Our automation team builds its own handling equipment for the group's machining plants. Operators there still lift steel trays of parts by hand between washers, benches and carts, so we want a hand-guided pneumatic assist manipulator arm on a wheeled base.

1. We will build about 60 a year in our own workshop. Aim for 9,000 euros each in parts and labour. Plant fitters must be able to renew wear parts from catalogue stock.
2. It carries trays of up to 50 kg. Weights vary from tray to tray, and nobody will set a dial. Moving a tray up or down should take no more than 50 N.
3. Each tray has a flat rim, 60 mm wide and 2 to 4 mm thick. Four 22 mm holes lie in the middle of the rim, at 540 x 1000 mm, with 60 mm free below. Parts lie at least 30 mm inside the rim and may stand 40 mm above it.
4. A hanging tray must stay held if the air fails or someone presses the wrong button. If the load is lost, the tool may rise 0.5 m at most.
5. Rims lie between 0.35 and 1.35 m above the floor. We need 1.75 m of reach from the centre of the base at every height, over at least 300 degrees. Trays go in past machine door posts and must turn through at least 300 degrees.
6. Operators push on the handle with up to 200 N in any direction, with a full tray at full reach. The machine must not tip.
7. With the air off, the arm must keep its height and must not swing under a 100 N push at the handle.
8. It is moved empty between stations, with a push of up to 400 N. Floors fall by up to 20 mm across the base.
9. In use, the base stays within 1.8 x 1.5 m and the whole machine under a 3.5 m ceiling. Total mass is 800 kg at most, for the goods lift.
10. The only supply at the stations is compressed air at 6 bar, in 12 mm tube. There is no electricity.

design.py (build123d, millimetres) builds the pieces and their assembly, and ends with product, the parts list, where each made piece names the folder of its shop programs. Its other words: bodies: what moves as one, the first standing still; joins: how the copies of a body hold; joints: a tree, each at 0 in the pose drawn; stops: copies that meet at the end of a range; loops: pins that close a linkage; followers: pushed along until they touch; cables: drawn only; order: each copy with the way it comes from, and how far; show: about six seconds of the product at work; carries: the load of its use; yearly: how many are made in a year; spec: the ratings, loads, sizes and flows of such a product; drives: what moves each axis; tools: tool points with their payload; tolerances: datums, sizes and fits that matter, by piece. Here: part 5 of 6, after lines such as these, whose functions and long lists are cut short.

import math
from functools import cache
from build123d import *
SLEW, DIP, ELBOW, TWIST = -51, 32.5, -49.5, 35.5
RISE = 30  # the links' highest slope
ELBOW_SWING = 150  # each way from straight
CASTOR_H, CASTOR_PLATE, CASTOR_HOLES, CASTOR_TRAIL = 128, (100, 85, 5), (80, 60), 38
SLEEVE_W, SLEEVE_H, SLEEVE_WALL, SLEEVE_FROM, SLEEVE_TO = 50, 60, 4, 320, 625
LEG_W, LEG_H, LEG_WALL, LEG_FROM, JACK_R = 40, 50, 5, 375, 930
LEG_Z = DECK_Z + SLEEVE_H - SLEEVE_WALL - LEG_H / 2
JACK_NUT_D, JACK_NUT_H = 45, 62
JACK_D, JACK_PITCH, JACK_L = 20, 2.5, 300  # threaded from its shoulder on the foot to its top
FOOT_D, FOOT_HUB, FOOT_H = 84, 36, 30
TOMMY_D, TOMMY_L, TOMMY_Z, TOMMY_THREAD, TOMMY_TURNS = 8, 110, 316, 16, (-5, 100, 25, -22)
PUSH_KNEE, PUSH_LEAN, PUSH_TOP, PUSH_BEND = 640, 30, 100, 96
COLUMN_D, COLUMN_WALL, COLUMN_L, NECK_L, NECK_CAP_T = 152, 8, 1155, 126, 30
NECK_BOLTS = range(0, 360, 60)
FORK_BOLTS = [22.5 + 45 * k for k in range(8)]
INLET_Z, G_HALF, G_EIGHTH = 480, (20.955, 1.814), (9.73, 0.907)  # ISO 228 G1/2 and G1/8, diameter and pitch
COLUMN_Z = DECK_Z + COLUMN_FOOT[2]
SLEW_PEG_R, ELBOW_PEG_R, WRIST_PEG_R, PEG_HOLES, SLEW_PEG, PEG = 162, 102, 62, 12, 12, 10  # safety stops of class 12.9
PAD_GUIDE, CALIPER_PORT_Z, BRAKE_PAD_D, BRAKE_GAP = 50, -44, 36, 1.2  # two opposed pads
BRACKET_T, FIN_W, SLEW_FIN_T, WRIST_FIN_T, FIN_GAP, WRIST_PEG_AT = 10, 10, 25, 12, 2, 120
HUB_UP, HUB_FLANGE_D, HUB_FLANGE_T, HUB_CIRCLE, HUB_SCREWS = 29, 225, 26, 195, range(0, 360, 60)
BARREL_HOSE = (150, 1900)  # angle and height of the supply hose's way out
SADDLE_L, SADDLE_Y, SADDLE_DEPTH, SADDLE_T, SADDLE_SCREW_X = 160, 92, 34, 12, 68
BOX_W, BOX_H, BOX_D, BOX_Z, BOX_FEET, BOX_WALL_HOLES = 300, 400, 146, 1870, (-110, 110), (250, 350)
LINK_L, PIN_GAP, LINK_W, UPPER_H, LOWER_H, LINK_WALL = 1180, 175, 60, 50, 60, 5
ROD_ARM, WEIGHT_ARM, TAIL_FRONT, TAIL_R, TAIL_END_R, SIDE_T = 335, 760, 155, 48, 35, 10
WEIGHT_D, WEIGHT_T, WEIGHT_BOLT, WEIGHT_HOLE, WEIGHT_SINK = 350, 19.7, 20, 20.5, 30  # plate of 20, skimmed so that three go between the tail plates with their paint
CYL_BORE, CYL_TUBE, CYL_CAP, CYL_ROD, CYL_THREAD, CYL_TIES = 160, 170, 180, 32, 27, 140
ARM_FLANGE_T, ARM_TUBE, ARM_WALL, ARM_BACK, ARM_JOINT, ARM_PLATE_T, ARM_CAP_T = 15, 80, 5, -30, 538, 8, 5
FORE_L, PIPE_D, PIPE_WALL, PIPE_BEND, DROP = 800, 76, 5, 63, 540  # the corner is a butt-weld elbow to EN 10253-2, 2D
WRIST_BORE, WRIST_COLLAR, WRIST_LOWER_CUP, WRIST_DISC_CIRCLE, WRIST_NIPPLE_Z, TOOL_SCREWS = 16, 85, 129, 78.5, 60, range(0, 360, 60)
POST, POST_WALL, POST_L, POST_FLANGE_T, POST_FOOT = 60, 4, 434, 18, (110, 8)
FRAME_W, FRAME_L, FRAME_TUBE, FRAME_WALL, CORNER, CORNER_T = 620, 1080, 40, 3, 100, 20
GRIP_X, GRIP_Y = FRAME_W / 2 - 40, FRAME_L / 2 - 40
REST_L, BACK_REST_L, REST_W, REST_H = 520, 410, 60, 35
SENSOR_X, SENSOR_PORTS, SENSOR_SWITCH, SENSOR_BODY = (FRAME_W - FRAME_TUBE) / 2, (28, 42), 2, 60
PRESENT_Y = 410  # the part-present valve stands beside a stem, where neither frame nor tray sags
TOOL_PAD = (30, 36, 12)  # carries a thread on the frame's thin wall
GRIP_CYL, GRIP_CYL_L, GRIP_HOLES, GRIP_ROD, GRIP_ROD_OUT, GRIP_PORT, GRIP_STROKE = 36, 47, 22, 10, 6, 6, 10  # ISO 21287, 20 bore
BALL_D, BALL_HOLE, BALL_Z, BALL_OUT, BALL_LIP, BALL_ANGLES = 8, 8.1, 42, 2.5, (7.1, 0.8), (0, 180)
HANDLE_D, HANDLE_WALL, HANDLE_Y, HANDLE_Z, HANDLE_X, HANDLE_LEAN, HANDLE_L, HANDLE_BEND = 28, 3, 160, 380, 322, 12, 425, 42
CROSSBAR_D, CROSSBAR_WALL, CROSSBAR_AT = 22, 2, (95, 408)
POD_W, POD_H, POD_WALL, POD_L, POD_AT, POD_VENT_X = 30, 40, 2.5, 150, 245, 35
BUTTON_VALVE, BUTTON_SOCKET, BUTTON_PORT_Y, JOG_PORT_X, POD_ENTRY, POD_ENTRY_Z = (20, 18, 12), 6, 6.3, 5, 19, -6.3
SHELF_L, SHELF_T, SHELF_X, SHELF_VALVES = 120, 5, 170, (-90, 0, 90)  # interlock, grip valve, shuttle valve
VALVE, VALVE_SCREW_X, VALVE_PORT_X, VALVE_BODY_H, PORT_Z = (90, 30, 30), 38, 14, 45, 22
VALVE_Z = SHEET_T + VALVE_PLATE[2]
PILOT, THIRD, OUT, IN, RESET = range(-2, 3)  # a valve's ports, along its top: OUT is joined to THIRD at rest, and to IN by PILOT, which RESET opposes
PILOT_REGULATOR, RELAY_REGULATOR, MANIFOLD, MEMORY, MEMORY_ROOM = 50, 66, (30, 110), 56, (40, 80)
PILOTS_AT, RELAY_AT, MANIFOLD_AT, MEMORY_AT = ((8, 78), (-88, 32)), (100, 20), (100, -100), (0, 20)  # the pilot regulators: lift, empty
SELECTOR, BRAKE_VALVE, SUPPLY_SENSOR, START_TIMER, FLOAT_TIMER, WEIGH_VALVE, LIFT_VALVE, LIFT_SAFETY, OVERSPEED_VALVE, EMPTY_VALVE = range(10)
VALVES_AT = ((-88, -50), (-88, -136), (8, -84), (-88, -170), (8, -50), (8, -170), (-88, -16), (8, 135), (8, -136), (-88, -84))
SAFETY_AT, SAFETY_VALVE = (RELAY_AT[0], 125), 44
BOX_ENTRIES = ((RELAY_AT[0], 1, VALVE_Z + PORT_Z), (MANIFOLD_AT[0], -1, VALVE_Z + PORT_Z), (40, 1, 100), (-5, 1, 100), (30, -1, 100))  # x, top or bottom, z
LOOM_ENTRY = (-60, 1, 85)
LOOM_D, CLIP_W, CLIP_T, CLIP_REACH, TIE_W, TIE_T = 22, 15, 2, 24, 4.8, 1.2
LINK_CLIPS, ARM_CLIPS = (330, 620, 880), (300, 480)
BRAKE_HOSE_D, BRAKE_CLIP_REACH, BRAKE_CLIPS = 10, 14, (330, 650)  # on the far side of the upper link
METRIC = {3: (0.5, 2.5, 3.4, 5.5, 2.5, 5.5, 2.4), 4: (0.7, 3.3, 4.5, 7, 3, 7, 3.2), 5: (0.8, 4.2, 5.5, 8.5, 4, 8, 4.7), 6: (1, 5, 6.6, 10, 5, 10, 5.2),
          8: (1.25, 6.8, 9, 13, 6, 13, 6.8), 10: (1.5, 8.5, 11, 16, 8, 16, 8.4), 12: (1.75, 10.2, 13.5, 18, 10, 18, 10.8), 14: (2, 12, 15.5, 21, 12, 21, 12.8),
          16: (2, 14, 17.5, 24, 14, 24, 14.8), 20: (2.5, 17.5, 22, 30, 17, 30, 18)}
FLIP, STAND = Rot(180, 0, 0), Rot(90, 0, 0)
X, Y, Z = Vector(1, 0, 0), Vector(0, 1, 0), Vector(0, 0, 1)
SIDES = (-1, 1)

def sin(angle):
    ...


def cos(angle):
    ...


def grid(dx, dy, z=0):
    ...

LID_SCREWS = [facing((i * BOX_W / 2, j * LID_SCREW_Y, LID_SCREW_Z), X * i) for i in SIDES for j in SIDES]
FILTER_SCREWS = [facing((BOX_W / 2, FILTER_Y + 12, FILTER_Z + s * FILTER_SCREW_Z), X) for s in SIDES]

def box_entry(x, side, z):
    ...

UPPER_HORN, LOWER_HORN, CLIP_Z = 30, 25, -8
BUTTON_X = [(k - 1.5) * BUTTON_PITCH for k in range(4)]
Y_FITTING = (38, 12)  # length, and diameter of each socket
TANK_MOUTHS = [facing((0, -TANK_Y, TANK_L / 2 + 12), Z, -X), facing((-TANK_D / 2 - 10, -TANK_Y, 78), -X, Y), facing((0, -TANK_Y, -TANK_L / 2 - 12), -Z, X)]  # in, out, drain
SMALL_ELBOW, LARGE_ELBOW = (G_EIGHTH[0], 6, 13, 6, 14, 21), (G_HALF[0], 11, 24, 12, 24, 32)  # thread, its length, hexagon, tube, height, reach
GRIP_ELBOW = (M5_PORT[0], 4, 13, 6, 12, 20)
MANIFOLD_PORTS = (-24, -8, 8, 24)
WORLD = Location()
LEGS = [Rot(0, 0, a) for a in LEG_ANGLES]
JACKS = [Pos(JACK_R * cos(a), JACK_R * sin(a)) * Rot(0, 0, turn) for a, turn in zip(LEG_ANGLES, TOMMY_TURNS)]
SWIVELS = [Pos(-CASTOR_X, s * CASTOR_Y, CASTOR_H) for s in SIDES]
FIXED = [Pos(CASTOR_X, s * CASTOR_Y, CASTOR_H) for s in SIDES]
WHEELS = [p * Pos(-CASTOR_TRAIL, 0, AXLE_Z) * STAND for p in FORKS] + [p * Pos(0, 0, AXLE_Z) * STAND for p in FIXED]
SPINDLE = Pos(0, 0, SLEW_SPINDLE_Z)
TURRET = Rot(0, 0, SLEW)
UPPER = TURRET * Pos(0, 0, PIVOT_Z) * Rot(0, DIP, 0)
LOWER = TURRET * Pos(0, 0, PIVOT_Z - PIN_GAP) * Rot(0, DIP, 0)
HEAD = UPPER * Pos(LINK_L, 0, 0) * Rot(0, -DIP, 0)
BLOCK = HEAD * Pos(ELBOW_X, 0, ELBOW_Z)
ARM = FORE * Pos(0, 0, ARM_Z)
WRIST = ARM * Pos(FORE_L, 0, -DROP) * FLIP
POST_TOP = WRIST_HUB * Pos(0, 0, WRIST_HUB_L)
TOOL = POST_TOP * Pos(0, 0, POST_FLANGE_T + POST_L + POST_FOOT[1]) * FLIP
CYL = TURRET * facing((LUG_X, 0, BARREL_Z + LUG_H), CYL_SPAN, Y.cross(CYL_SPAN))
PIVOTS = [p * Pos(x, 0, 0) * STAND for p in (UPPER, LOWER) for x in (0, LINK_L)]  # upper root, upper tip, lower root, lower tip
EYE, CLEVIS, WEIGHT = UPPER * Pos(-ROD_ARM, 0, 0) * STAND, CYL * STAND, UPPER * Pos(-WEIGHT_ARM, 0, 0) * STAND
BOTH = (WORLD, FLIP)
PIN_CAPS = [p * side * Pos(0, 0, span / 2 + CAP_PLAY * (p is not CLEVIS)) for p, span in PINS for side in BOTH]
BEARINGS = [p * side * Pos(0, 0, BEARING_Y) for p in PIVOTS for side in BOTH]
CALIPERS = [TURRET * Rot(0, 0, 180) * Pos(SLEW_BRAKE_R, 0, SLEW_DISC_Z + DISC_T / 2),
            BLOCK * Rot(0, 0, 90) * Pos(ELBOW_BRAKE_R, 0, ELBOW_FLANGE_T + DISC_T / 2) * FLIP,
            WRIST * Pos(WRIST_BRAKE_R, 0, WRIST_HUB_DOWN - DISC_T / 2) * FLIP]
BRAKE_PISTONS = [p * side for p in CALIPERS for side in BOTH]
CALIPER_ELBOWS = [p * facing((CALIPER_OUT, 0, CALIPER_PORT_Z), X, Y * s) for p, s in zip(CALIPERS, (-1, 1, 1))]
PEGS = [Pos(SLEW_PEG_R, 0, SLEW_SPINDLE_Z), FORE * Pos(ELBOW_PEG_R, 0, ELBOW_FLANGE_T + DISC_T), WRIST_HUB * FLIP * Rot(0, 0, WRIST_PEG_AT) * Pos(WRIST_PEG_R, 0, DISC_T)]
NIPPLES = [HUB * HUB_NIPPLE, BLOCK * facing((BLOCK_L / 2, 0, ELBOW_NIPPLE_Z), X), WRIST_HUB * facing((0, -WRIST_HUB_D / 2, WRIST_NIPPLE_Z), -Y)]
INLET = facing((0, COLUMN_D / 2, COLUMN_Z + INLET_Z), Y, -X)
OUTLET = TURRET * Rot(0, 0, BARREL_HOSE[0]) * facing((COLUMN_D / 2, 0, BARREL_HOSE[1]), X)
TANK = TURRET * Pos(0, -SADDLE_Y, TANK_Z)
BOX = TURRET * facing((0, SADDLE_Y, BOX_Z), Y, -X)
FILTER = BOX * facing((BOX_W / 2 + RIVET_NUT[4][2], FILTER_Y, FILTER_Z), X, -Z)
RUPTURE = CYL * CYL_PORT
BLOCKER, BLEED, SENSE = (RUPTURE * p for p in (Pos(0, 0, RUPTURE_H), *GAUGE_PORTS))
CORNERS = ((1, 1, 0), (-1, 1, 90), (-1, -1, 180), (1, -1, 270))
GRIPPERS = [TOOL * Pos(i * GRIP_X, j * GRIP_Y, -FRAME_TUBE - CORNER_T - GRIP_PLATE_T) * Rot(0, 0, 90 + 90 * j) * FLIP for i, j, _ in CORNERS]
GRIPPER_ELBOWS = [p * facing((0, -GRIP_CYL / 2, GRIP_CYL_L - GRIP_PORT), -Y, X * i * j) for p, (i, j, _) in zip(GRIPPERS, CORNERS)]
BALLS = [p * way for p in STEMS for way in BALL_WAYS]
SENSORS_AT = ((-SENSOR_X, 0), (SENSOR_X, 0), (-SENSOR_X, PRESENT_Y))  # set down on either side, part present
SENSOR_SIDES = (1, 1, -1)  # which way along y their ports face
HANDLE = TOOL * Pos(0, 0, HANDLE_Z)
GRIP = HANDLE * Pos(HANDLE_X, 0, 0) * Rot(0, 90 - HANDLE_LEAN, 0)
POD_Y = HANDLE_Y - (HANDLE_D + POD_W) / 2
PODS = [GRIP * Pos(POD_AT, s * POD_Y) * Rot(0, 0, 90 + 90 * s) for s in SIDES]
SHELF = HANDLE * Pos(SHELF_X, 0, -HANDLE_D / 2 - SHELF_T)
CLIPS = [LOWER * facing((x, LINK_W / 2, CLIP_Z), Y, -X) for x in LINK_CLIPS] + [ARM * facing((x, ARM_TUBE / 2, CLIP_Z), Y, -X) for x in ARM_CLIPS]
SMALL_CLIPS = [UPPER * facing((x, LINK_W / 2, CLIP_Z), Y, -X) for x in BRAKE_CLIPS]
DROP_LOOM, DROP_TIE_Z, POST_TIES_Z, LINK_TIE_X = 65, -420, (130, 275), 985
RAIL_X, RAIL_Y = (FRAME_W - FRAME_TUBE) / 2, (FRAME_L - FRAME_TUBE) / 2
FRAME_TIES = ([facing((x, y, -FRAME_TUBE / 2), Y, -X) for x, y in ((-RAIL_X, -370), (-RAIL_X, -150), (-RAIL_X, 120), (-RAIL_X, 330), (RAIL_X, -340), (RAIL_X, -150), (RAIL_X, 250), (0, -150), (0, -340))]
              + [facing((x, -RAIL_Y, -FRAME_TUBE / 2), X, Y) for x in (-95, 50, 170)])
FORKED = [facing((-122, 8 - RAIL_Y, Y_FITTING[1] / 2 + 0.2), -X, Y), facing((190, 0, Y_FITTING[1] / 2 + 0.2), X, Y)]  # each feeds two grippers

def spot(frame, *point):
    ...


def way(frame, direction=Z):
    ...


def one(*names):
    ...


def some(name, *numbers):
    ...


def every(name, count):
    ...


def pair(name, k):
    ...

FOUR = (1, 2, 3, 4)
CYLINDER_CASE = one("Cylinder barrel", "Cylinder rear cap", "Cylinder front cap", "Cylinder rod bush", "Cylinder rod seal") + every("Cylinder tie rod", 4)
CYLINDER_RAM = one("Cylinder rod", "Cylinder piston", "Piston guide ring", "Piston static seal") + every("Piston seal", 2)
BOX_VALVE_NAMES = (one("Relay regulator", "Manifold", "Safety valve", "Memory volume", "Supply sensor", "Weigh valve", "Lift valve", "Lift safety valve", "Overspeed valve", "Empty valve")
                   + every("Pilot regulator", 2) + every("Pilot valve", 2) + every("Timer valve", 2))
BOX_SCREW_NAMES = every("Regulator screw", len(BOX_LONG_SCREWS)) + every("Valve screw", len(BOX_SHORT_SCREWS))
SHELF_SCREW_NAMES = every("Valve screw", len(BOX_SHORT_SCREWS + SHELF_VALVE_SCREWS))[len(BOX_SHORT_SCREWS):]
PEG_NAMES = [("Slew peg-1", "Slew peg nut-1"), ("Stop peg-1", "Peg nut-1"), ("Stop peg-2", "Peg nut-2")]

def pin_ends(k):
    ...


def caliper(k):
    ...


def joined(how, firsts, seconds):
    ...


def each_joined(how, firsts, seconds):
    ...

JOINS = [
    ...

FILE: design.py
    *joined("weld", one("Upper link"), pair("Link boss", 1) + every("Tail plate", 2)),
    *joined("weld", one("Link boss"), every("Tail plate", 2)),
    *joined("weld", one("Lower link"), pair("Link boss", 2) + every("Root plate", 2)),
    *joined("weld", ["Link boss-3"], every("Root plate", 2)),
    # The ball bearings' outer rings have a transition fit; circlips and the clamped inner rings locate them
    *[join for k in FOUR for how, name in (("press", "Link bearing outer"), ("snap", "Circlip")) for join in joined(how, [f"Link boss-{k}"], pair(name, k))],
    *joined("press", one("Cylinder front cap"), one("Cylinder rod bush", "Cylinder rod seal")),
    *joined("crimp", one("Control box"), every("Box rivet nut", 6)),  # upset behind the wall
    *joined("snap", one("Control box"), every("Small grommet", 5) + one("Large grommet")),
    *joined("weld", every("Head cheek", 2), one("Head web", "Elbow block")),
    *joined("weld", ["Head cheek-2"], one("Hose eye", "Elbow bracket")),
    *joined("press", one("Elbow block"), one("Elbow seal", "Dust cap") + every("Elbow bearing cup", 2)),
    *joined("weld", one("Forearm tube"), one("Forearm flange", "Forearm cap", "Forearm plate")),
    *joined("weld", one("Knee tube"), one("Forearm plate", "Pipe elbow", "Knee gusset")),
    *joined("weld", one("Drop tube"), one("Pipe elbow", "Knee gusset", "Wrist spindle", "Wrist bracket")),
    *joined("weld", one("Wrist bracket"), one("Wrist fin")),
    *each_joined("press", one("Forearm tube", "Knee gusset"), one("Forearm pad", "Knee pad")),  # self-adhesive, pressed on over the paint
    *joined("press", one("Wrist hub"), one("Wrist seal") + every("Wrist bearing cup", 2)),
    *joined("weld", one("Post"), one("Post flange", "Post foot")),
    *joined("weld", one("Frame cross"), one("Post foot") + every("Frame side", 2) + every("Frame spine", 2)),
    *joined("weld", one("Post foot"), every("Frame spine", 2)),
    *joined("weld", one("Frame front", "Frame back"), every("Frame side", 2)),
    *each_joined("weld", one("Frame back", "Frame front"), every("Frame spine", 2)),
    *each_joined("weld", every("Corner pad", 4), one("Frame back", "Frame back", "Frame front", "Frame front")),
    *each_joined("weld", every("Corner pad", 4), some("Frame side", 2, 1, 1, 2)),
    *each_joined("weld", some("Frame side", 1, 2, 1), every("Sensor pad", 3)),
    *joined("weld", one("Frame back"), every("Guide pad", 2)),
    *each_joined("crimp", one("Frame cross", "Frame cross", "Frame back", "Frame back"), every("Frame rivet nut", 4)),  # upset behind the wall
    *joined("weld", one("Handle tube"), one("Handle yoke", "Valve shelf") + every("Handle gusset", 2) + every("Handle crossbar", 2) + every("Button box", 2)),
    *joined("press", one("Handle tube"), every("Handle plug", 2)),
    *each_joined("press", some("Button box", 1, 1, 2, 2), every("Box plug", 4)),
    *each_joined("tie", one("Upper link", "Drop tube", "Post", "Post"), one("Link tie", "Drop tube tie") + every("Post tie", 2)),
    *each_joined("tie", some("Frame side", 1, 1, 1, 1, 2, 2, 2) + some("Frame spine", 2, 2) + 3 * one("Frame front"), every("Frame tie", len(FRAME_TIES))),
]


def joint(name, kind, on, moves, frame, axis=Z, **more):
    return {"name": name, "type": kind, "on": on, "moves": moves, "at": spot(frame), "axis": way(frame, axis), **more}


def peg_swing(peg, radius, fin_at):
    """How far a fin turns each way until it meets a peg that stands that many degrees behind it."""
    half = math.degrees(math.asin((FIN_W + METRIC[peg][3]) / 2 / radius))
    return [round(half - fin_at, 2), round(360 - half - fin_at, 2)]


LIFT = DIP + RISE
SLEW_RANGE, WRIST_RANGE, ELBOW_RANGE = peg_swing(SLEW_PEG, SLEW_PEG_R, SLEW + 180), peg_swing(PEG, WRIST_PEG_R, TWIST + WRIST_PEG_AT), [-ELBOW_SWING - ELBOW, ELBOW_SWING - ELBOW]
JACK_RANGE = [360 * mm / JACK_PITCH for mm in (LEG_Z + JACK_NUT_H / 2 + TOMMY_D / 2 - TOMMY_Z, LEG_Z - JACK_NUT_H / 2 - FOOT_H)]  # castors 50 off the floor, feet 170 off it
BRAKES = {f"{axis} brake {k}": on for axis, on in (("slew", "turret"), ("elbow", "head"), ("wrist", "forearm")) for k in (1, 2)}
GRIPS = [f"grip {k}" for k in FOUR]
BALL_SLIDES = {f"ball {k}": (k - 1) // len(BALL_ANGLES) + 1 for k in range(1, len(BALLS) + 1)}
# The three swivels turn by hand, and their spring brakes hold them; no interlock but the operator raises the arm before it passes the legs and the push handle
JOINTS = [
    joint("slew", "hinge", "base", "turret", SPINDLE, range=SLEW_RANGE, holds_by="hand", after={"lift": DIP}),
    joint("lift", "hinge", "turret", "upper link", PIVOTS[0], range=[0, LIFT]),
    joint("lower pivot", "hinge", "turret", "lower link", PIVOTS[2]),
    joint("head pivot", "hinge", "upper link", "head", PIVOTS[1]),
    joint("cylinder pivot", "hinge", "turret", "cylinder", CLEVIS),
    joint("stroke", "slide", "cylinder", "ram", CYL, -Z),
    joint("elbow", "hinge", "head", "forearm", BLOCK, range=ELBOW_RANGE, holds_by="hand", after={"lift": DIP}),
    joint("wrist", "hinge", "forearm", "tool", TOOL, range=WRIST_RANGE, holds_by="hand"),
    *[joint(name, "slide", on, f"brake piston {k}", BRAKE_PISTONS[k - 1], range=[0, BRAKE_GAP]) for k, (name, on) in enumerate(BRAKES.items(), 1)],
    *[joint(GRIPS[k - 1], "slide", "tool", f"mandrel {k}", GRIPPERS[k - 1], range=[0, GRIP_STROKE]) for k in FOUR],
    *[joint(name, "slide", "tool", name, ball, range=[0, BALL_OUT + 0.15]) for name, ball in zip(BALL_SLIDES, BALLS)],
    *[joint(f"jack {k}", "screw", "base", f"jack {k}", JACKS[k - 1], pitch=JACK_PITCH, range=JACK_RANGE) for k in FOUR],
    *[joint(f"foot {k}", "hinge", f"jack {k}", f"foot {k}", JACKS[k - 1]) for k in FOUR],
    *[joint(f"castor {k}", "hinge", "base", f"castor {k}", SWIVELS[k - 1]) for k in (1, 2)],
    *[joint(f"wheel {k}", "hinge", f"castor {k}" if k < 3 else "base", f"wheel {k}", WHEELS[k - 1]) for k in FOUR],
]
STOPS = [
    *[{"joint": name, "at": end, "between": [fin, peg]} for (peg, _), (name, ends, fin) in
      zip(PEG_NAMES, (("slew", SLEW_RANGE, "Slew fin-1"), ("elbow", ELBOW_RANGE, "Head web-1"), ("wrist", WRIST_RANGE, "Wrist fin-1"))) for end in ends],
    *[{"joint": f"jack {k}", "at": end, "between": [f"{name}-{k}", f"Jack nut-{k}"]} for k in FOUR for end, name in zip(JACK_RANGE, ("Tommy bar", "Jack foot"))],
]

SUPPLY_BAR, SAFETY_BAR = 6, 2.6
LIFT_PULL = SAFETY_BAR / 10 * math.pi / 4 * (CYL_BORE ** 2 - CYL_ROD ** 2)
LIFT_TORQUE = round(LIFT_PULL * ROD_ARM / 1000)  # with the links level; as they tilt, it shrinks together with the load's
BRAKE_PUSH, GRIP_PULL, PAYLOAD = 2400, 120, 50  # at a friction of 0.35 the brakes hold 345 N m at the slew, 235 at the elbow and 170 at the wrist
DRIVES = [
    {"joint": "lift", "by": one("Cylinder barrel", "Cylinder rod"), "rated": LIFT_TORQUE, "peak": LIFT_TORQUE, "speed": 25},  # the piston's air cushions end the travel; without air, and above its speed, the blocking valve holds it
    *[{"joint": name, "by": [f"Brake caliper-{(k + 1) // 2}", f"Brake piston-{k}"], "rated": BRAKE_PUSH, "peak": BRAKE_PUSH, "speed": 10} for k, name in enumerate(BRAKES, 1)],
    *[{"joint": name, "by": [f"Gripper cylinder-{k}", f"Gripper rod-{k}"], "rated": GRIP_PULL, "peak": GRIP_PULL, "speed": 50} for k, name in enumerate(GRIPS, 1)],
]


# Order of assembly; each weldment is machined and painted between its last weld and the first piece that is fitted to it
# Each cup is pressed in before its cone is laid in; the cones slide onto their spindles by hand, and the lock nut sets their preload.
def put(copies, frame=WORLD, direction=Z, travel=80):
    return [{"put": copies, "from": way(frame, direction), "travel": travel}]


def led(copies, frame, *moves):
    """Its way in has several straight moves, given from its place outward."""
    return [{"put": copies, "path": [way(frame, move) for move in moves]}]


def round_flange(name, frame, angles, lift):
    return [step for k, a in enumerate(angles, 1) for step in led([f"{name}-{k}"], frame * Rot(0, 0, a), Z * lift, X * 150)]


def in_turn(copies, frame=WORLD, direction=Z, travel=80):
    return [step for copy in copies for step in put([copy], frame, direction, travel)]


def each_along(copies, frames, direction=Z, travel=40):
    return [step for copy, frame in zip(copies, frames) for step in put([copy], frame, direction, travel)]


def group(name, first, steps):
    return [{"group": name, "steps": [{"put": first}, *steps]}]


def aside(name, first, steps, frame=WORLD, direction=Z, travel=80):
    """A group that is built on the bench, and then put on."""
    return group(name, first, steps) + put([f"@{name}"], frame, direction, travel)


def bearing(name, k=1):
    return [f"{name} cup-{k}", f"{name} cone-{k}"]


def fill_boss(k):
    ends, (first, second) = BEARINGS[2 * k - 2:2 * k], pair("Circlip", k)
    return [*put([first], ends[0], travel=40), *in_turn([f"Distance sleeve-{k}", second], ends[1], travel=100),
            *[step for j, end in enumerate(ends, 2 * k - 1) for step in put([f"Link bearing outer-{j}", f"Link bearing inner-{j}"], end, travel=30)]]


def pin_in(name, k):
    ends = PIN_CAPS[2 * k - 2:2 * k]
    return [*put([name], ends[0], travel=150), *each_along(pin_ends(k), 2 * ends, travel=25)]


def fit_caliper(k):
    body, fitting = caliper(k)
    return aside(f"caliper {k}", [body, *pair("Brake piston", k)], put([fitting], CALIPER_ELBOWS[k - 1], travel=15), CALIPERS[k - 1], X, 170)


def fit_peg(k):
    peg, nut = PEG_NAMES[k - 1]
    return [*put([peg], PEGS[k - 1], travel=27), *put([nut], PEGS[k - 1], -Z, 20)]


def fit_gripper(k):
    """The stem takes its balls and is staked on the bench."""
    balls, place = [j for j, name in enumerate(BALL_SLIDES) if BALL_SLIDES[name] == k], GRIPPERS[k - 1]
    steps = [*put([f"Gripper fitting-{k}", f"Gripper silencer-{k}"], place, -Y, 15), *in_turn([f"Gripper mandrel-{k}", f"@stem {k}"], place, travel=60)]
    return [*group(f"stem {k}", [f"Gripper stem-{k}"], each_along([f"Lock ball-{j + 1}" for j in balls], [BALLS[j] for j in balls], travel=12)),
            *aside(f"gripper {k}", [f"Gripper cylinder-{k}", f"Gripper rod-{k}"], steps, place)]


BASE_STEPS = [
    {"put": one("Deck")}, *put(every("Side rail", 2), direction=-Z), *put(every("End rail", 2), direction=-Z), *put(every("Cross beam", 2), direction=-Z),
    *put(every("Castor pad", 4), direction=-Z), *put(every("Leg sleeve", 4)), *put(every("Push upright", 2)), *put(one("Push bar"), Rot(0, -PUSH_LEAN, 0)),
    *each_along(every("Bar plug", 2), [STAND * side for side in BOTH]), *put(every("Ballast rivet nut", 4), direction=-Z, travel=30),
    *[step for k in FOUR for step in aside(f"outrigger {k}", [f"Outrigger-{k}"], put([f"Jack nut-{k}"], LEGS[k - 1], X), LEGS[k - 1], X, SLEEVE_TO - LEG_FROM + 20)],
    *[step for k in range(1, 9) for step in aside(f"leg screw {k}", [f"Outrigger screw-{k}"], put([f"Outrigger lock nut-{k}"], travel=30), direction=-Z, travel=30)],
    *[step for k in FOUR for step in aside(f"jack {k}", [f"Jack screw-{k}"], [*put([f"Tommy bar-{k}"], JACKS[k - 1], X), *put([f"Tommy knob-{2 * k - 1}"], JACKS[k - 1], -X, 20),
                                                                          *put([f"Tommy knob-{2 * k}"], JACKS[k - 1], X, 20)], travel=280)],
    *put(every("Jack foot", 4), direction=-Z, travel=30), *put(every("Foot circlip", 4), direction=-Z, travel=12),
    *aside("column", one("Column foot"), [*put(one("Column")), *put(every("Column gusset", 4)), *put(every("Flange rib", 3), travel=100), *put(one("Column flange"))]),
    *put(every("Column screw", 8)), *put(every("Column nut", 8), direction=-Z, travel=30),
    *put(one("Ballast"), direction=-Z), *put(every("Ballast screw", 4), direction=-Z), *put(one("Inlet valve", "Column plug"), INLET, travel=20),
    *[step for k in (1, 2) for unit in (("Swivel castor plate", "Swivel castor fork", "Swivel castor wheel"), ("Fixed castor bracket", "Fixed castor wheel"))
      for step in put([f"{name}-{k}" for name in unit], direction=-Z)],
    *[step for k, (castor, hole) in enumerate([(c, p) for c in SWIVELS + FIXED for p in grid(*CASTOR_HOLES)], 1)
      for step in led([f"Castor screw-{k}"], castor, Z * -16.5, Y * hole.position.Y, Z * -CASTOR_H)],
    *aside("neck", one("Neck flange"), [*put(one("Neck")), *put(some("Flange rib", 4, 5, 6), travel=140), *put(one("Neck cap"))]),
    *put(every("Neck screw", 6)), *round_flange("Neck nut", WORLD, NECK_BOLTS, -20),
]
TURRET_STEPS = [
    *put(one("Slew disc")), *aside("slew spindle", one("Slew spindle"), put(one("Slew flange"), direction=-Z)), *put(every("Spindle screw", 8)), *fit_peg(1),
    *aside("slew hub", one("Slew hub"), [*put(one("Hub flange"), travel=200), *put(bearing("Slew lower bearing"), direction=-Z), *put(one("Slew seal"), direction=-Z),
                                        *put(one("Grease nipple"), NIPPLES[0], travel=10)], travel=220),
    *put(bearing("Slew upper bearing")), *in_turn(one("Slew tab washer", "Slew lock nut"), travel=30),
    *aside("turret", one("Turret plate"), [*put(one("Barrel")), *put(every("Tongue stay", 2), TURRET, -X), *put(one("Cylinder lug")), *put(one("Slew fin"), direction=-Z),
                                          *put(pair("Saddle", 1), TURRET, Y), *put(pair("Saddle", 2), TURRET, -Y), *in_turn(one("Barrel flange", "Fork dowel")),
                                          *each_along(every("Lug bush", 2), [CLEVIS * side for side in BOTH])], travel=240),
    *round_flange("Turret screw", TURRET, HUB_SCREWS, 42), *fit_caliper(1), *put(one("Caliper spacer"), CALIPERS[0], X, 170), *put(every("Long caliper screw", 2)),
    *aside("fork", one("Fork flange"), [*put(every("Fork cheek", 2)), *in_turn(one("Fork web", "Fork roof"), TURRET, X, 150)]),
    *put(every("Fork screw", 8)), *round_flange("Fork nut", TURRET, FORK_BOLTS, -20),
]
LINK_STEPS = [
    *aside("upper link", one("Upper link"), [*each_along(pair("Link boss", 1), PIVOTS[:2], travel=110), *each_along(every("Tail plate", 2), BEARINGS[:2]), *fill_boss(1), *fill_boss(2)],
           UPPER, X, WEIGHT_ARM + 200),
    *pin_in("Link pin-1", 1),
    *aside("lower link", one("Lower link"), [*each_along(pair("Link boss", 2), PIVOTS[2:], travel=110), *each_along(every("Root plate", 2), BEARINGS[4:6]), *fill_boss(3), *fill_boss(4)],
           LOWER, X, 200),
    *pin_in("Link pin-3", 3),
    *aside("head", one("Elbow block"), [*put(one("Head cheek"), HEAD, -Y), *put(one("Head web"), HEAD, Y), *put(["Head cheek-2"], HEAD, Y), *put(one("Hose eye"), HEAD, X),
                                       *put(one("Elbow bracket"), HEAD, Y), *put(bearing("Elbow bearing"), direction=-Z), *put(one("Elbow seal"), direction=-Z),
                                       *put(["Grease nipple-2"], NIPPLES[1], travel=10)], HEAD, X, 150),
    *pin_in("Link pin-2", 2), *pin_in("Link pin-4", 4),
    *group("cylinder", CYLINDER_CASE + CYLINDER_RAM, [*put(one("Rod eye", "Rod eye ball"), CYL), *in_turn(one("Rupture valve", "Blocking valve"), RUPTURE, travel=20),
                                                     *each_along(one("Bleed fitting", "Sense fitting"), (BLEED, SENSE), travel=10), *put(one("Silencer"), CYL, -Z, 15)]),
    *led(["@cylinder"], CYL, Z * 90, X * -300),
    *pin_in("Rod pin-2", 5), *pin_in("Rod pin-1", 6),
    *in_turn(every("Counterweight", 3), UPPER, -X, WEIGHT_D), *put(one("Weight bolt"), WEIGHT, travel=120), *put(one("Weight nut"), WEIGHT, -Z, 40),
]
FOREARM_STEPS = [
    *aside("elbow spindle", one("Elbow spindle"), [*in_turn(one("Elbow flange", "Elbow disc"), travel=140), *put(every("Elbow disc screw", 6), travel=20), *fit_peg(2)], direction=-Z, travel=130),
    *put(bearing("Elbow bearing", 2), travel=50), *in_turn(one("Elbow tab washer", "Elbow lock nut", "Dust cap"), travel=30),
    *fit_caliper(2), *put(pair("Caliper screw", 1), travel=25),
    *aside("forearm", one("Forearm tube"), [*put(one("Forearm flange")), *put(one("Forearm cap"), ARM, -X), *in_turn(one("Forearm plate", "Knee tube", "Pipe elbow"), ARM, X),
                                           *put(one("Drop tube"), direction=-Z), *put(one("Knee gusset"), ARM, -X - Z), *put(one("Wrist spindle"), WRIST),
                                           *put(one("Wrist bracket"), ARM, X), *put(one("Wrist fin"), WRIST)], direction=-Z),
    *put(every("Forearm screw", 6), direction=-Z, travel=35),
    *aside("wrist hub", one("Wrist hub"), [*put(one("Wrist flange"), WRIST), *put(bearing("Wrist bearing")), *in_turn(one("Wrist seal", "Wrist disc")),
                                          *put(every("Wrist disc screw", 6), travel=15), *fit_peg(3), *put(["Grease nipple-3"], NIPPLES[2], travel=10)], WRIST, travel=150),
    *put(bearing("Wrist bearing", 2), WRIST), *in_turn(one("Wrist tab washer", "Wrist lock nut"), WRIST, travel=40),
    *fit_caliper(3), *put(pair("Caliper screw", 2), travel=25),
    *put(one("Forearm pad"), ARM, -Z), *put(one("Knee pad"), ARM, -Z),
]
TOOL_STEPS = [
    *aside("frame", one("Frame cross"), [*put(every("Frame side", 2)), *put(every("Frame spine", 2)), *put(one("Frame front", "Frame back")), *put(every("Corner pad", 4), direction=-Z),
                                        *put(every("Sensor pad", 3), direction=-Z), *put(every("Guide pad", 2), TOOL, Y), *in_turn(one("Post foot", "Post", "Post flange")),
                                        *put(every("Frame rivet nut", 4), direction=-Z, travel=20), *put(one("Rest bar", "Back rest bar"), direction=-Z), *put(every("Rest bar screw", 4), direction=-Z, travel=50),
                                        *put(every("Guide bar", 2), TOOL, Y), *put(every("Guide bar screw", 4), TOOL, Y, 35)], direction=-Z),
    *[step for k, valve in enumerate(every("Set-down valve", 2) + one("Part-present valve"), 1)
      for step in aside(f"plunger valve {k}", [valve], put([f"Sensor nut-{k}"], travel=25), direction=-Z, travel=20)],
    *round_flange("Tool screw", POST_TOP, TOOL_SCREWS, 60), *round_flange("Tool nut", POST_TOP, TOOL_SCREWS, -20),
    *put(every("Gripper plate", 4), direction=-Z), *put(every("Gripper plate screw", 16), direction=-Z, travel=20),
    *[step for k in FOUR for step in fit_gripper(k)],
    *put(every("Gripper screw", 16), direction=-Z),
    *aside("handle", one("Handle yoke"), [
        *put(one("Handle tube"), HANDLE, X), *put(every("Handle gusset", 2), HANDLE, -X - Z),
        *put(one("Handle crossbar"), GRIP, X, HANDLE_L), *put(every("Button box", 2), GRIP), *put(["Handle crossbar-2"], GRIP, X),
        *put(one("Valve shelf"), direction=-Z, travel=30), *put(every("Handle plug", 2), GRIP, X, 20),
        *put(every("Jog valve", 2) + every("Button valve", 5) + one("Stop valve"), GRIP, -Z, 60),
        *[step for k, pod in enumerate(PODS, 1) for step in (*put([f"Box plug-{2 * k - 1}"], pod, -X, 15), *put([f"Box plug-{2 * k}"], pod, X, 15))],
        *put(every("Push button", 6) + one("Latching button", "Stop button"), GRIP, travel=20), *put(every("Box cover", 2), GRIP, -Z, 20), *put(every("Cover screw", 4), GRIP, -Z, 10),
        *put(["Pilot valve-3", *one("Grip valve", "Shuttle valve")]), *put(SHELF_SCREW_NAMES, travel=40)], HANDLE, X),
    *put(one("Clamp plate"), TOOL, -X), *put(every("Clamp screw", 4), TOOL, -X, 90),
]
AIR_STEPS = [
    *put(one("Hose bush"), OUTLET, travel=16),
    *aside("reservoir", one("Reservoir"), each_along(one("Check valve", "Large fitting", "Drain valve"), [TANK * p for p in TANK_MOUTHS], travel=15), TURRET, -Y),
    *put(every("Reservoir screw", 4), TURRET, -Y, 20),
    *aside("control box", one("Control box"), [
        *each_along(every("Small grommet", 5) + one("Large grommet"), [BOX * box_entry(*entry) for entry in (*BOX_ENTRIES, LOOM_ENTRY)], travel=10),
        *each_along(every("Box rivet nut", 6), [BOX * p for p in LID_SCREWS + FILTER_SCREWS], travel=12), *put(one("Filter regulator"), FILTER), *put(every("Filter screw", 2), FILTER, travel=20)], BOX),
    *aside("valve plate", one("Valve plate"), [*put(BOX_VALVE_NAMES, BOX), *put(BOX_SCREW_NAMES, BOX, travel=55)], BOX, travel=BOX_D),
    *put(every("Box screw", 4), BOX, travel=20), *put(one("Box lid"), BOX), *each_along(every("Lid screw", 4), [BOX * p for p in LID_SCREWS], travel=20),
    *each_along(every("Hose clip", 5) + every("Small hose clip", 2), CLIPS + SMALL_CLIPS), *each_along(every("Clip screw", 7), CLIPS + SMALL_CLIPS, travel=15),
    *put(every("Y fitting", 2), travel=20),
    {"put": one("Link tie", "Drop tube tie") + every("Post tie", 2) + every("Frame tie", len(FRAME_TIES)), "in_place": "tied"},
]


def on(body, frame, *points):
    return [(body, (frame * Pos(*p)).position) for p in points]


def hose(d, finish, radius, *runs):
    """A hose through the corners of its runs, each rounded to that radius, or as far as its legs allow."""
    bodies, points = zip(*[corner for run in runs for corner in run])
    legs = [b - a for a, b in zip(points, points[1:])]
    slope = [0] + [math.tan(math.radians(a.get_angle(b)) / 2) for a, b in zip(legs, legs[1:])] + [0]
    through = [(bodies[0], points[0], legs[0])]
    for k in range(1, len(legs)):
        reach = slope[k] * min(radius, legs[k - 1].length / (slope[k - 1] + slope[k]), legs[k].length / (slope[k] + slope[k + 1]))
        through += [(bodies[k], points[k] + leg.normalized() * side * reach, leg) for side, leg in zip(SIDES, legs[k - 1:k + 1])]
    through.append((bodies[-1], points[-1], legs[-1]))
    kept = [stop for stop, following in zip(through, through[1:]) if (following[1] - stop[1]).length > 2] + through[-1:]
    return {"d": d, "finish": finish, "through": [[body, [round(v, 2) for v in at], [round(v, 4) for v in heading.normalized()]] for body, at, heading in kept]}


def in_box(*points):
    return on("turret", BOX, *points)


def on_tool(*points):
    return on("tool", TOOL, *points)


def into(body, fitting, size, lead):
    """The last straight run into a push-in elbow."""
    height, reach = size[4:]
    return on(body, fitting, (reach + lead, 0, height), (reach, 0, height))

def tap_off(port, height):
    """Up from a port of the distributor block."""
    x, y = MANIFOLD_AT
    return in_box((x, y + MANIFOLD_PORTS[port], VALVE_Z + VALVE_BODY_H), (x, y + MANIFOLD_PORTS[port], height))


def valve_port(valve, port, height):
    """Down into a port of a valve in the box."""
    x, y = VALVES_AT[valve]
    return in_box((x + port * VALVE_PORT_X, y, height), (x + port * VALVE_PORT_X, y, VALVE_Z + VALVE[2]))


def out_of(valve, port, height, tee=False):
    """Up from a port of a valve in the box, or from a tee in the tube that stands on it."""
    return valve_port(valve, port, height)[:1] if tee else valve_port(valve, port, height)[::-1]


def side_port(at, size, side, height):
    """Down and into the port on that side of a pilot regulator or of the memory volume."""
    mouth, y = at[0] + side * size / 2, at[1]
    return in_box((mouth + side * PORT_LEAD, y, height), (mouth + side * PORT_LEAD, y, PORT), (mouth, y, PORT))


def box_tube(d, *runs):
    return hose(d, BLUE, 3 * d + 1, *runs)


def shelf_port(valve, port, height):
    """Down into a port of a valve on the handle."""
    return on("tool", SHELF, (port * VALVE_PORT_X, SHELF_VALVES[valve], height), (port * VALVE_PORT_X, SHELF_VALVES[valve], SHELF_T + VALVE[2]))


def core(k, start):
    """One of the nine tubes that enter the loom's sleeve in the box: 0 in the middle, eight round it."""
    r, angle = CORE_R * (k > 0), 45 * (k - 1)
    x, z = LOOM_ENTRY[0] - r * sin(angle), LOOM_ENTRY[2] + r * cos(angle)
    return in_box((x, start, z), (x, LOOM_FROM, z))


def to_cylinder(k, start, end):
    """One of the three small tubes that leave the box for the cylinder."""
    x, z = BOX_ENTRIES[2][0] + TRIO_R * cos(120 * k), BOX_ENTRIES[2][2] + TRIO_R * sin(120 * k)
    return in_box((x, start, z), (x, end, z))


def button_tube(side, x, level, port):
    """From the back of a button's valve at that x, along its own lane under the cover, to the end of its box."""
    back, lane = POD_H / 2 - POD_WALL - BUTTON_VALVE[2], port * BUTTON_PORT_Y / (3 if x in BUTTON_X else 1)
    z = back - 12.2 - 4.1 * level
    run = [(x, port * BUTTON_PORT_Y, z)] + [(x - 23, lane, z)] * (x in BUTTON_X)
    return on("tool", GRIP * Pos(POD_AT, side * POD_Y), (x, port * BUTTON_PORT_Y, back), *run, (14 - POD_L / 2, lane, z), (POD_END - POD_AT, lane, z + 3.4))


def pod_entry(side):
    """Behind the upper crossbar, and into the end of a button box."""
    return on("tool", GRIP, (CROSSBAR_AT[0], side * POD_Y, -26), (POD_END - 16, side * POD_Y, POD_ENTRY_Z), (POD_END, side * POD_Y, POD_ENTRY_Z))


def forked(k, side=0):
    """The mouth of a Y fitting: its inlet, or one of its outlets."""
    return on("tool", TOOL * FORKED[k], (side * Y_FITTING[1] / 2, 0, abs(side) * Y_FITTING[0]))


def gripper_feed(k):
    """From the top of the frame down into that gripper's elbow."""
    i, j, _ = CORNERS[k]
    return on_tool((i * FEED_X, j * FEED_Y, LIE)) + into("tool", GRIPPER_ELBOWS[k], GRIP_ELBOW, GRIP_X - GRIP_ELBOW[5] - FEED_X)


def post_tube(angle, low):
    """Down out of the loom on the post."""
    x, y = POST_LOOM + 7 * cos(angle), 7 * sin(angle)
    return on_tool((x, y, 50), (x, y, low))


def sensor_port(k, port, lead, top):
    """From that height over the frame, down inside its rail, and into a port of that plunger valve."""
    (x, y), z, side = SENSORS_AT[k], -FRAME_TUBE - TOOL_PAD[2] - SENSOR_PORTS[port], SENSOR_SIDES[k]
    inside, off = x - math.copysign(50, x), y + side * lead
    return on_tool((inside, off, top), (inside, off, z), (x, off, z), (x, y + side * 7, z))


def sensor_signal(k, x):
    """From a set-down valve, behind the rest bar and under the frame, and up at that x."""
    side, y, z, under = SIDES[k], REST_W / 2 + 6, -FRAME_TUBE - TOOL_PAD[2] - SENSOR_PORTS[1], -FRAME_TUBE - 4
    return on_tool((side * SENSOR_X, 7, z), (side * SENSOR_X, y, z), (side * 240, y, z), (side * 180, y, under), (x, y, under), (x, y, 20))


def present_tube(port, angle, low, lead):
    """From the loom on the post, behind the cross member and along the left rail to the part-present valve."""
    shift = port * SIDE_BY_SIDE
    return (post_tube(angle, low) + on_tool((POST_LOOM - 6 + shift, 44 + shift, 13), (-62, 44 + shift, 13), (-130, 23.5 + shift, -8), (shift - RAIL_X, 23.5 + shift, 9),
                                            (shift - RAIL_X, 100, LIE), (shift - RAIL_X, PRESENT_Y - lead, LIE)) + sensor_port(2, port, lead, LIE))


RUBBER, BLUE, WHITE = "black rubber", "#2458b8 plastic", "white plastic"
PORT, LIE, SIDE_BY_SIDE = VALVE_Z + PORT_Z, 3.3, 6.4  # the height of the ports in the box; tubes on the frame
LINK_LOOM, ARM_LOOM = ((w / 2 + LOOM_D / 2 + CLIP_T, CLIP_Z + CLIP_REACH) for w in (LINK_W, ARM_TUBE))
LINK_HOSE = (LINK_W / 2 + BRAKE_HOSE_D / 2 + CLIP_T, CLIP_Z + BRAKE_CLIP_REACH)
PORT_LEAD, CORE_R, TRIO_R, POD_LOOM = 19, 6.6, 3.7, 18
LOOM_FROM, POD_END, LOOM_FORK = 188, POD_AT - POD_L / 2 - 4, (94, 16, 426)
FEED_X, FEED_Y, SHELF_Z = 196, GRIP_Y - GRIP_CYL / 2 - GRIP_ELBOW[4], HANDLE_Z - HANDLE_D / 2 - SHELF_T
DROP_AT = (FORE_L + (PIPE_D / 2 + LOOM_D / 2 + 1) * cos(DROP_LOOM), (PIPE_D / 2 + LOOM_D / 2 + 1) * sin(DROP_LOOM))
POST_LOOM = POST / 2 + LOOM_D / 2 + 1
ELBOW_LOOP = ((-70, 240, 105), (-30, 235, 16), (330, 80, 16))  # slack for the whole swing of elbow and wrist
WRIST_LOOP, WRIST_TEE = ((FORE_L - 55, 225, -DROP + 10), (FORE_L - 90, 230, -DROP - 130)), (FORE_L - 4, 105, -DROP + 43)
BUTTON_WAYS = ((BUTTON_X[0] - JOG_PORT_X, 0), (BUTTON_X[0] + JOG_PORT_X, 1), *zip(BUTTON_X[1:], range(3)))  # each pair of ports in a button box, and the level of its tubes
TEE = True

# There is no electricity. The supply is shop air at 6 bar, 550 l/min at most; the inlet valve shuts it off, and the drain valve empties the reservoir.
# Main line, tube 12: inlet valve, column, hollow spindle, filter regulator, check valve, reservoir, distributor, relay regulator, safety valve, blocking valve,
#   rupture valve, rod side of the lift cylinder. The rupture valve shuts if the loaded tool sinks faster than 0.75 m/s. One bar lifts 548 N at the tool.
# Start and stop: the start button (on SUPPLY) or RUN passes the shuttle valve and the stop valve as HOLD, and the overspeed valve, to the start timer's pilot.
#   After 2 s that timer feeds the float timer and pilots the supply sensor, which gives RUN above 5 bar; RUN then holds itself. Stop, overspeed or a low supply
#   drops it: the blocking valve shuts, the springs set all three brakes and lock the grippers, and of the buttons only lower works. Nothing but start brings it back.
# Float: RUN passes the open ways of both jog valves as FLOAT, to the float timer's pilot. After 2 s that timer opens the blocking valve and shuts the weigh valve.
# Balance: there is no preset load pressure. While the blocking valve is shut, the weigh valve joins the cylinder's sense tube to the selector. With LOADED the
#   selector passes that pressure to the memory volume and the relay's dome, so the arm floats at what it has just weighed; without it, the empty 1.45 bar.
# Lift, held to run: the jog valve breaks FLOAT and passes LOADED as LIFT; the lift valve lets 2.5 bar through its own safety valve and the bleed fitting's
#   orifice into the cylinder. Work of 0 to 50 kg comes up at 100 mm/s at most, a full tray slowest, and is weighed when the button is let go.
# Lower, held to run: the jog valve breaks FLOAT and vents the cylinder through BLEED, at 50 mm/s. It needs no supply, and empties the cylinder for service.
# Overspeed: if the cylinder falls 0.25 bar under the weighed pressure, the overspeed valve drops RUN and shuts the blocking valve at once. It is set on test to a rise
#   of 0.5 m/s; lost or spilled work trips it, and so does a lost LOADED with work still hanging.
# Grip: RUN passes both set-down valves in series, and then feeds the grip button. That sets the grip valve to "locked", which vents the four cylinders: their springs
#   drive the mandrels between the balls. Only air draws them back. The "locked" output passes the part-present valve as LOADED, which alone changes no pressure.
# Release does nothing to the lift. It resets the grip valve through both set-down valves, both release buttons (one for each hand) and the interlock, all in
#   series; the empty valve pilots the interlock with EMPTY only while the cylinder is within 0.1 bar (54 N) of the empty pressure, so the work is lowered off first.
# Brake: RUN passes the brake valve, which is open at rest, and frees the calipers, the wrist's by way of the loom; the latching button vents them with BRAKE.
# The loom's nine tubes: RUN and BLEED of 6; SUPPLY, HOLD, FLOAT, LIFT, LOADED, EMPTY and BRAKE of 4.
# Tubes run on inside the sleeved looms, and branch or change size at push-in tees; neither is drawn
HOSES = [
    hose(12, BLUE, 45, on("base", WORLD, (0, COLUMN_D / 2 - 10, COLUMN_Z + INLET_Z), (0, 0, COLUMN_Z + INLET_Z)),
         on("turret", TURRET * Rot(0, 0, BARREL_HOSE[0]), (0, 0, BARREL_HOSE[1]), (120, 0, BARREL_HOSE[1])), on("turret", TURRET, (-180, 80, 1900)),
         on("turret", FILTER, (26, -10, 30))),
    hose(12, RUBBER, 45, on("turret", FILTER, (-26, -10, 30), (-80, -10, 30)), on("turret", TURRET, (-175, 244, 2050), (-160, 30, 2050), (-95, -152, 2050)),
         into("turret", TANK * TANK_MOUTHS[0], LARGE_ELBOW, 0)[1:]),
    hose(12, RUBBER, 45, into("turret", TANK * TANK_MOUTHS[1], LARGE_ELBOW, 42)[::-1], on("turret", TURRET, (-150, 0, 1880), (-180, SADDLE_Y + PORT, 1790), (-180, SADDLE_Y + PORT, 1618)),
         in_box((MANIFOLD_AT[0], 1618 - BOX_Z, PORT), (MANIFOLD_AT[0], MANIFOLD_AT[1] - MANIFOLD[1] / 2, PORT))),
    hose(12, BLUE, 45, in_box((MANIFOLD_AT[0], MANIFOLD_AT[1] + MANIFOLD[1] / 2, PORT), (RELAY_AT[0], RELAY_AT[1] - RELAY_REGULATOR / 2, PORT))),
    hose(12, BLUE, 45, in_box((RELAY_AT[0], RELAY_AT[1] + RELAY_REGULATOR / 2, PORT), (SAFETY_AT[0], SAFETY_AT[1] - SAFETY_VALVE / 2, PORT))),
    hose(12, RUBBER, 45, in_box((SAFETY_AT[0], SAFETY_AT[1] + SAFETY_VALVE / 2, PORT), (SAFETY_AT[0], 238, PORT), (190, 238, 115)), into("cylinder", BLOCKER, LARGE_ELBOW, 41)),
    # Start and stop
    box_tube(6, tap_off(0, 83), valve_port(SUPPLY_SENSOR, IN, 83)),
    box_tube(6, tap_off(1, 119), valve_port(START_TIMER, IN, 119)),
    box_tube(4, out_of(START_TIMER, IN, 72, TEE), core(3, 92)),  # SUPPLY
    box_tube(4, out_of(OVERSPEED_VALVE, THIRD, 61), core(4, 83)),  # HOLD
    box_tube(4, out_of(OVERSPEED_VALVE, OUT, 80), valve_port(START_TIMER, PILOT, 80)),
    box_tube(6, out_of(START_TIMER, OUT, 92), valve_port(FLOAT_TIMER, IN, 92)),
    box_tube(4, out_of(START_TIMER, OUT, 51, TEE), valve_port(SUPPLY_SENSOR, PILOT, 51)),
    box_tube(6, out_of(SUPPLY_SENSOR, OUT, 139), core(8, 132)),  # RUN
    # Float and balance
    box_tube(4, out_of(FLOAT_TIMER, PILOT, 72), core(5, 166)),  # FLOAT
    hose(6, RUBBER, 19, out_of(FLOAT_TIMER, OUT, 116), to_cylinder(1, 133, 238), in_box((200, 236, 145)), on("cylinder", BLOCKER, (72, 0, 40), (12, 0, 40))),
    box_tube(4, out_of(FLOAT_TIMER, OUT, 56, TEE), valve_port(WEIGH_VALVE, PILOT, 56)),
    hose(6, RUBBER, 19, out_of(WEIGH_VALVE, IN, 86), to_cylinder(0, 135, 226), in_box((190, 220, 95)), into("cylinder", SENSE, SMALL_ELBOW, 60)),
    box_tube(6, out_of(WEIGH_VALVE, OUT, 73), valve_port(SELECTOR, IN, 73)),
    box_tube(6, tap_off(2, 127), side_port(PILOTS_AT[1], PILOT_REGULATOR, 1, 127)),
    box_tube(6, out_of(SELECTOR, THIRD, 124), side_port(PILOTS_AT[1], PILOT_REGULATOR, -1, 124)),
    box_tube(4, out_of(SELECTOR, PILOT, 137), core(0, 143)),  # LOADED
    box_tube(6, out_of(SELECTOR, OUT, 70), side_port(MEMORY_AT, MEMORY, -1, 70)),
    box_tube(6, in_box((MEMORY_AT[0] + MEMORY / 2, MEMORY_AT[1], PORT), (RELAY_AT[0] - RELAY_REGULATOR / 2, RELAY_AT[1], PORT))),
    # Lift and lower
    box_tube(6, tap_off(3, 91), side_port(PILOTS_AT[0], PILOT_REGULATOR, 1, 91)),
    box_tube(6, out_of(LIFT_VALVE, IN, 70), side_port(PILOTS_AT[0], PILOT_REGULATOR, -1, 70)),
    box_tube(4, out_of(LIFT_VALVE, PILOT, 123), core(2, 148)),  # LIFT
    box_tube(6, out_of(LIFT_VALVE, OUT, 89), valve_port(LIFT_SAFETY, THIRD, 89)),
    hose(6, RUBBER, 19, out_of(LIFT_SAFETY, IN, 83), to_cylinder(2, 143, 255), in_box((200, 258, 135), (330, 215, 110)), into("cylinder", BLEED, SMALL_ELBOW, 60)),
    box_tube(6, out_of(LIFT_SAFETY, IN, 65, TEE), core(6, 163)),  # BLEED
    # The overspeed valve weighs the stored pressure against the cylinder's, and the empty valve the cylinder's against the empty pressure
    box_tube(4, out_of(WEIGH_VALVE, OUT, 51, TEE), valve_port(OVERSPEED_VALVE, PILOT, 51)),
    box_tube(4, out_of(WEIGH_VALVE, IN, 56, TEE), valve_port(OVERSPEED_VALVE, RESET, 56)),
    box_tube(4, out_of(WEIGH_VALVE, IN, 62, TEE), valve_port(EMPTY_VALVE, PILOT, 62)),
    box_tube(4, out_of(SELECTOR, THIRD, 58, TEE), valve_port(EMPTY_VALVE, RESET, 58)),
    box_tube(4, out_of(SUPPLY_SENSOR, OUT, 104, TEE), valve_port(EMPTY_VALVE, THIRD, 104)),
    box_tube(4, out_of(EMPTY_VALVE, OUT, 105), core(7, 120)),  # EMPTY
    # Brakes
    box_tube(6, out_of(SUPPLY_SENSOR, OUT, 110, TEE), valve_port(BRAKE_VALVE, THIRD, 110)),
    box_tube(4, out_of(BRAKE_VALVE, PILOT, 138), core(1, 147)),  # BRAKE
    hose(6, RUBBER, 22, out_of(BRAKE_VALVE, OUT, 117), in_box((30, -152, 100), (30, -245, 100), (250, -245, 100), (265, -336, 60)), into("turret", CALIPER_ELBOWS[0], SMALL_ELBOW, 70)),
    box_tube(6, out_of(BRAKE_VALVE, OUT, 93, TEE), in_box((-5, 116, 100), (-5, 170, 100))),
    hose(BRAKE_HOSE_D, RUBBER, 60, in_box((-5, 170, 100), (-5, 235, 100), (-12, 330, 125)), on("turret", TURRET, (20, 110, 2440)),
         on("upper link", UPPER, (210, 70, 0), (300, *LINK_HOSE), (BRAKE_CLIPS[-1] + 10, *LINK_HOSE), (BRAKE_CLIPS[-1] + 60, *LINK_HOSE), (900, LINK_W / 2 + 5.5, 0), (1090, LINK_W / 2 + 5.5, 0)),
         on("head", HEAD, (-20, 38, -56), (70, 40, -50), (180, 46, -105), (250, 51, -141)), on("forearm", ARM, *ELBOW_LOOP, (400, *ARM_LOOM))),
    hose(6, RUBBER, 25, on("head", HEAD, (227, 51, -129), (240, 200, -185)), into("head", CALIPER_ELBOWS[1], SMALL_ELBOW, 0)[1:]),
    # The loom, and from it the wrist's brake
    hose(LOOM_D, RUBBER, 300, in_box((LOOM_ENTRY[0], LOOM_FROM, LOOM_ENTRY[2]), (LOOM_ENTRY[0], 260, LOOM_ENTRY[2])), on("turret", TURRET, (-80, 177, 2260), (-20, 110, 2420), (125, 84, 2290)),
         on("lower link", LOWER, (270, *LINK_LOOM), (LINK_CLIPS[-1] + 10, *LINK_LOOM), (945, *LINK_LOOM)), on("lower link", TURRET, (805, 55, 1440)),
         on("head", TURRET, (960, 50, 1325), (1150, 30, 1345)),
         on("forearm", ARM, (195, ARM_LOOM[0] + 6, ARM_LOOM[1]), (ARM_CLIPS[0] - 10, *ARM_LOOM), (600, *ARM_LOOM), (DROP_AT[0], DROP_AT[1] + 8, 0), (*DROP_AT, -200),
            (*DROP_AT, DROP_TIE_Z - 5), (*DROP_AT, DROP_TIE_Z - 60), *WRIST_LOOP),
         on_tool((104, 22, 455), (84, 0, 366), (POST_LOOM, 0, 318), (POST_LOOM, 0, 50))),
    hose(BRAKE_HOSE_D, RUBBER, 40, on("forearm", ARM, WRIST_TEE, (FORE_L + 115, 135, -DROP - 50), (FORE_L + 150, 125, -DROP - 185)),
         into("forearm", CALIPER_ELBOWS[2], SMALL_ELBOW, 45)),
    # On the handle: EMPTY to the interlock; "open", "locked" and RUN at the grip valve; start, the way to the stop valve and RUN at the shuttle valve
    *[hose(d, RUBBER, 20, on_tool(LOOM_FORK, (122, y, SHELF_Z + z)), shelf_port(valve, port, z))
      for d, valve, port, y, z in ((4, 0, PILOT, -50, 60), (6, 1, THIRD, 3, 66), (6, 1, OUT, 12, 73), (6, 1, IN, 22, 80), (4, 2, THIRD, 54, 60), (4, 2, OUT, 46, 64), (4, 2, IN, 38, 68))],
    hose(6, RUBBER, 20, on_tool(LOOM_FORK), shelf_port(1, PILOT, 60)),  # from the grip button
    hose(10, RUBBER, 35, on_tool((240, -POD_Y, 335), (246, -50, 342), (246, 50, 420), (236, POD_Y, 420))),  # from box to box: the release buttons in series, and the jog valves
    hose(6, RUBBER, 20, on_tool((215, POD_Y, 424), (228, 80, 448), (225, -35, 435)), shelf_port(0, IN, 74)),  # from the second release button
    hose(6, RUBBER, 20, shelf_port(0, OUT, 58)[::-1], shelf_port(1, RESET, 58)),
    hose(POD_LOOM, RUBBER, 120, on_tool((90, 8, 403), (110, POD_Y + 8, 432), (285, POD_Y, 422)), pod_entry(1)),
    hose(POD_LOOM, RUBBER, 80, on_tool((64, 0, 342), (125, -POD_Y, 345), (275, -POD_Y, 333)), pod_entry(-1)),
    *[hose(4, BLUE, 13, button_tube(s, x, level, port)) for s in SIDES for k, (x, level) in enumerate(BUTTON_WAYS) for port in SIDES if (s, k, port) != (-1, 0, 1)],  # lower blows into its box
    # On the frame: "open" to the four grippers
    hose(6, BLUE, 70, post_tube(-120, 20), on_tool((28, -62, 16), (0, -100, LIE), (0, -380, LIE), (-20, 8 - RAIL_Y, LIE), (-104, 8 - RAIL_Y, LIE)), forked(0)),
    hose(6, BLUE, 120, forked(0, 1), on_tool((-FEED_X, 14 - RAIL_Y, 6)), gripper_feed(2)),
    hose(6, BLUE, 120, forked(0, -1), on_tool((-RAIL_X, 2 - RAIL_Y, LIE), (-RAIL_X, -45, LIE), (-RAIL_X - SIDE_BY_SIDE, 15, LIE), (-RAIL_X - SIDE_BY_SIDE, FEED_Y, LIE)), gripper_feed(1)),
    hose(6, BLUE, 90, post_tube(-12, 14), on_tool((130, 0, 6.2)), forked(1)),
    hose(6, BLUE, 90, forked(1, -1), on_tool((RAIL_X - SIDE_BY_SIDE, -6, LIE), (RAIL_X - SIDE_BY_SIDE, -FEED_Y, LIE)), gripper_feed(3)),
    hose(6, BLUE, 90, forked(1, 1), on_tool((RAIL_X, 6, LIE), (RAIL_X, FEED_Y, LIE)), gripper_feed(0)),
    # RUN through the left set-down valve and the right one, and back up the post; "locked" to the part-present valve, and LOADED back
    hose(6, BLUE, 120, post_tube(-66, 20), on_tool((130, -16, LIE), (RAIL_X + 4, -16, 22), (RAIL_X + 0.5, -140, LIE), (RAIL_X + 3, -7.4 - RAIL_Y, LIE), (-RAIL_X - SIDE_BY_SIDE, -7.4 - RAIL_Y, LIE),
                                                   (-RAIL_X - SIDE_BY_SIDE, -120, LIE), (-RAIL_X - SIDE_BY_SIDE, -60, 14)), sensor_port(0, 0, 60, 22)),
    hose(6, WHITE, 20, sensor_signal(0, 66), on_tool((130, 54, 10)), sensor_port(1, 0, 54, LIE)),
    hose(6, BLUE, 20, sensor_signal(1, 90), post_tube(42, 26)[::-1]),
    hose(6, BLUE, 40, present_tube(0, 150, 24, 35)),
    hose(6, BLUE, 40, present_tube(1, 96, 26, 52)),
]
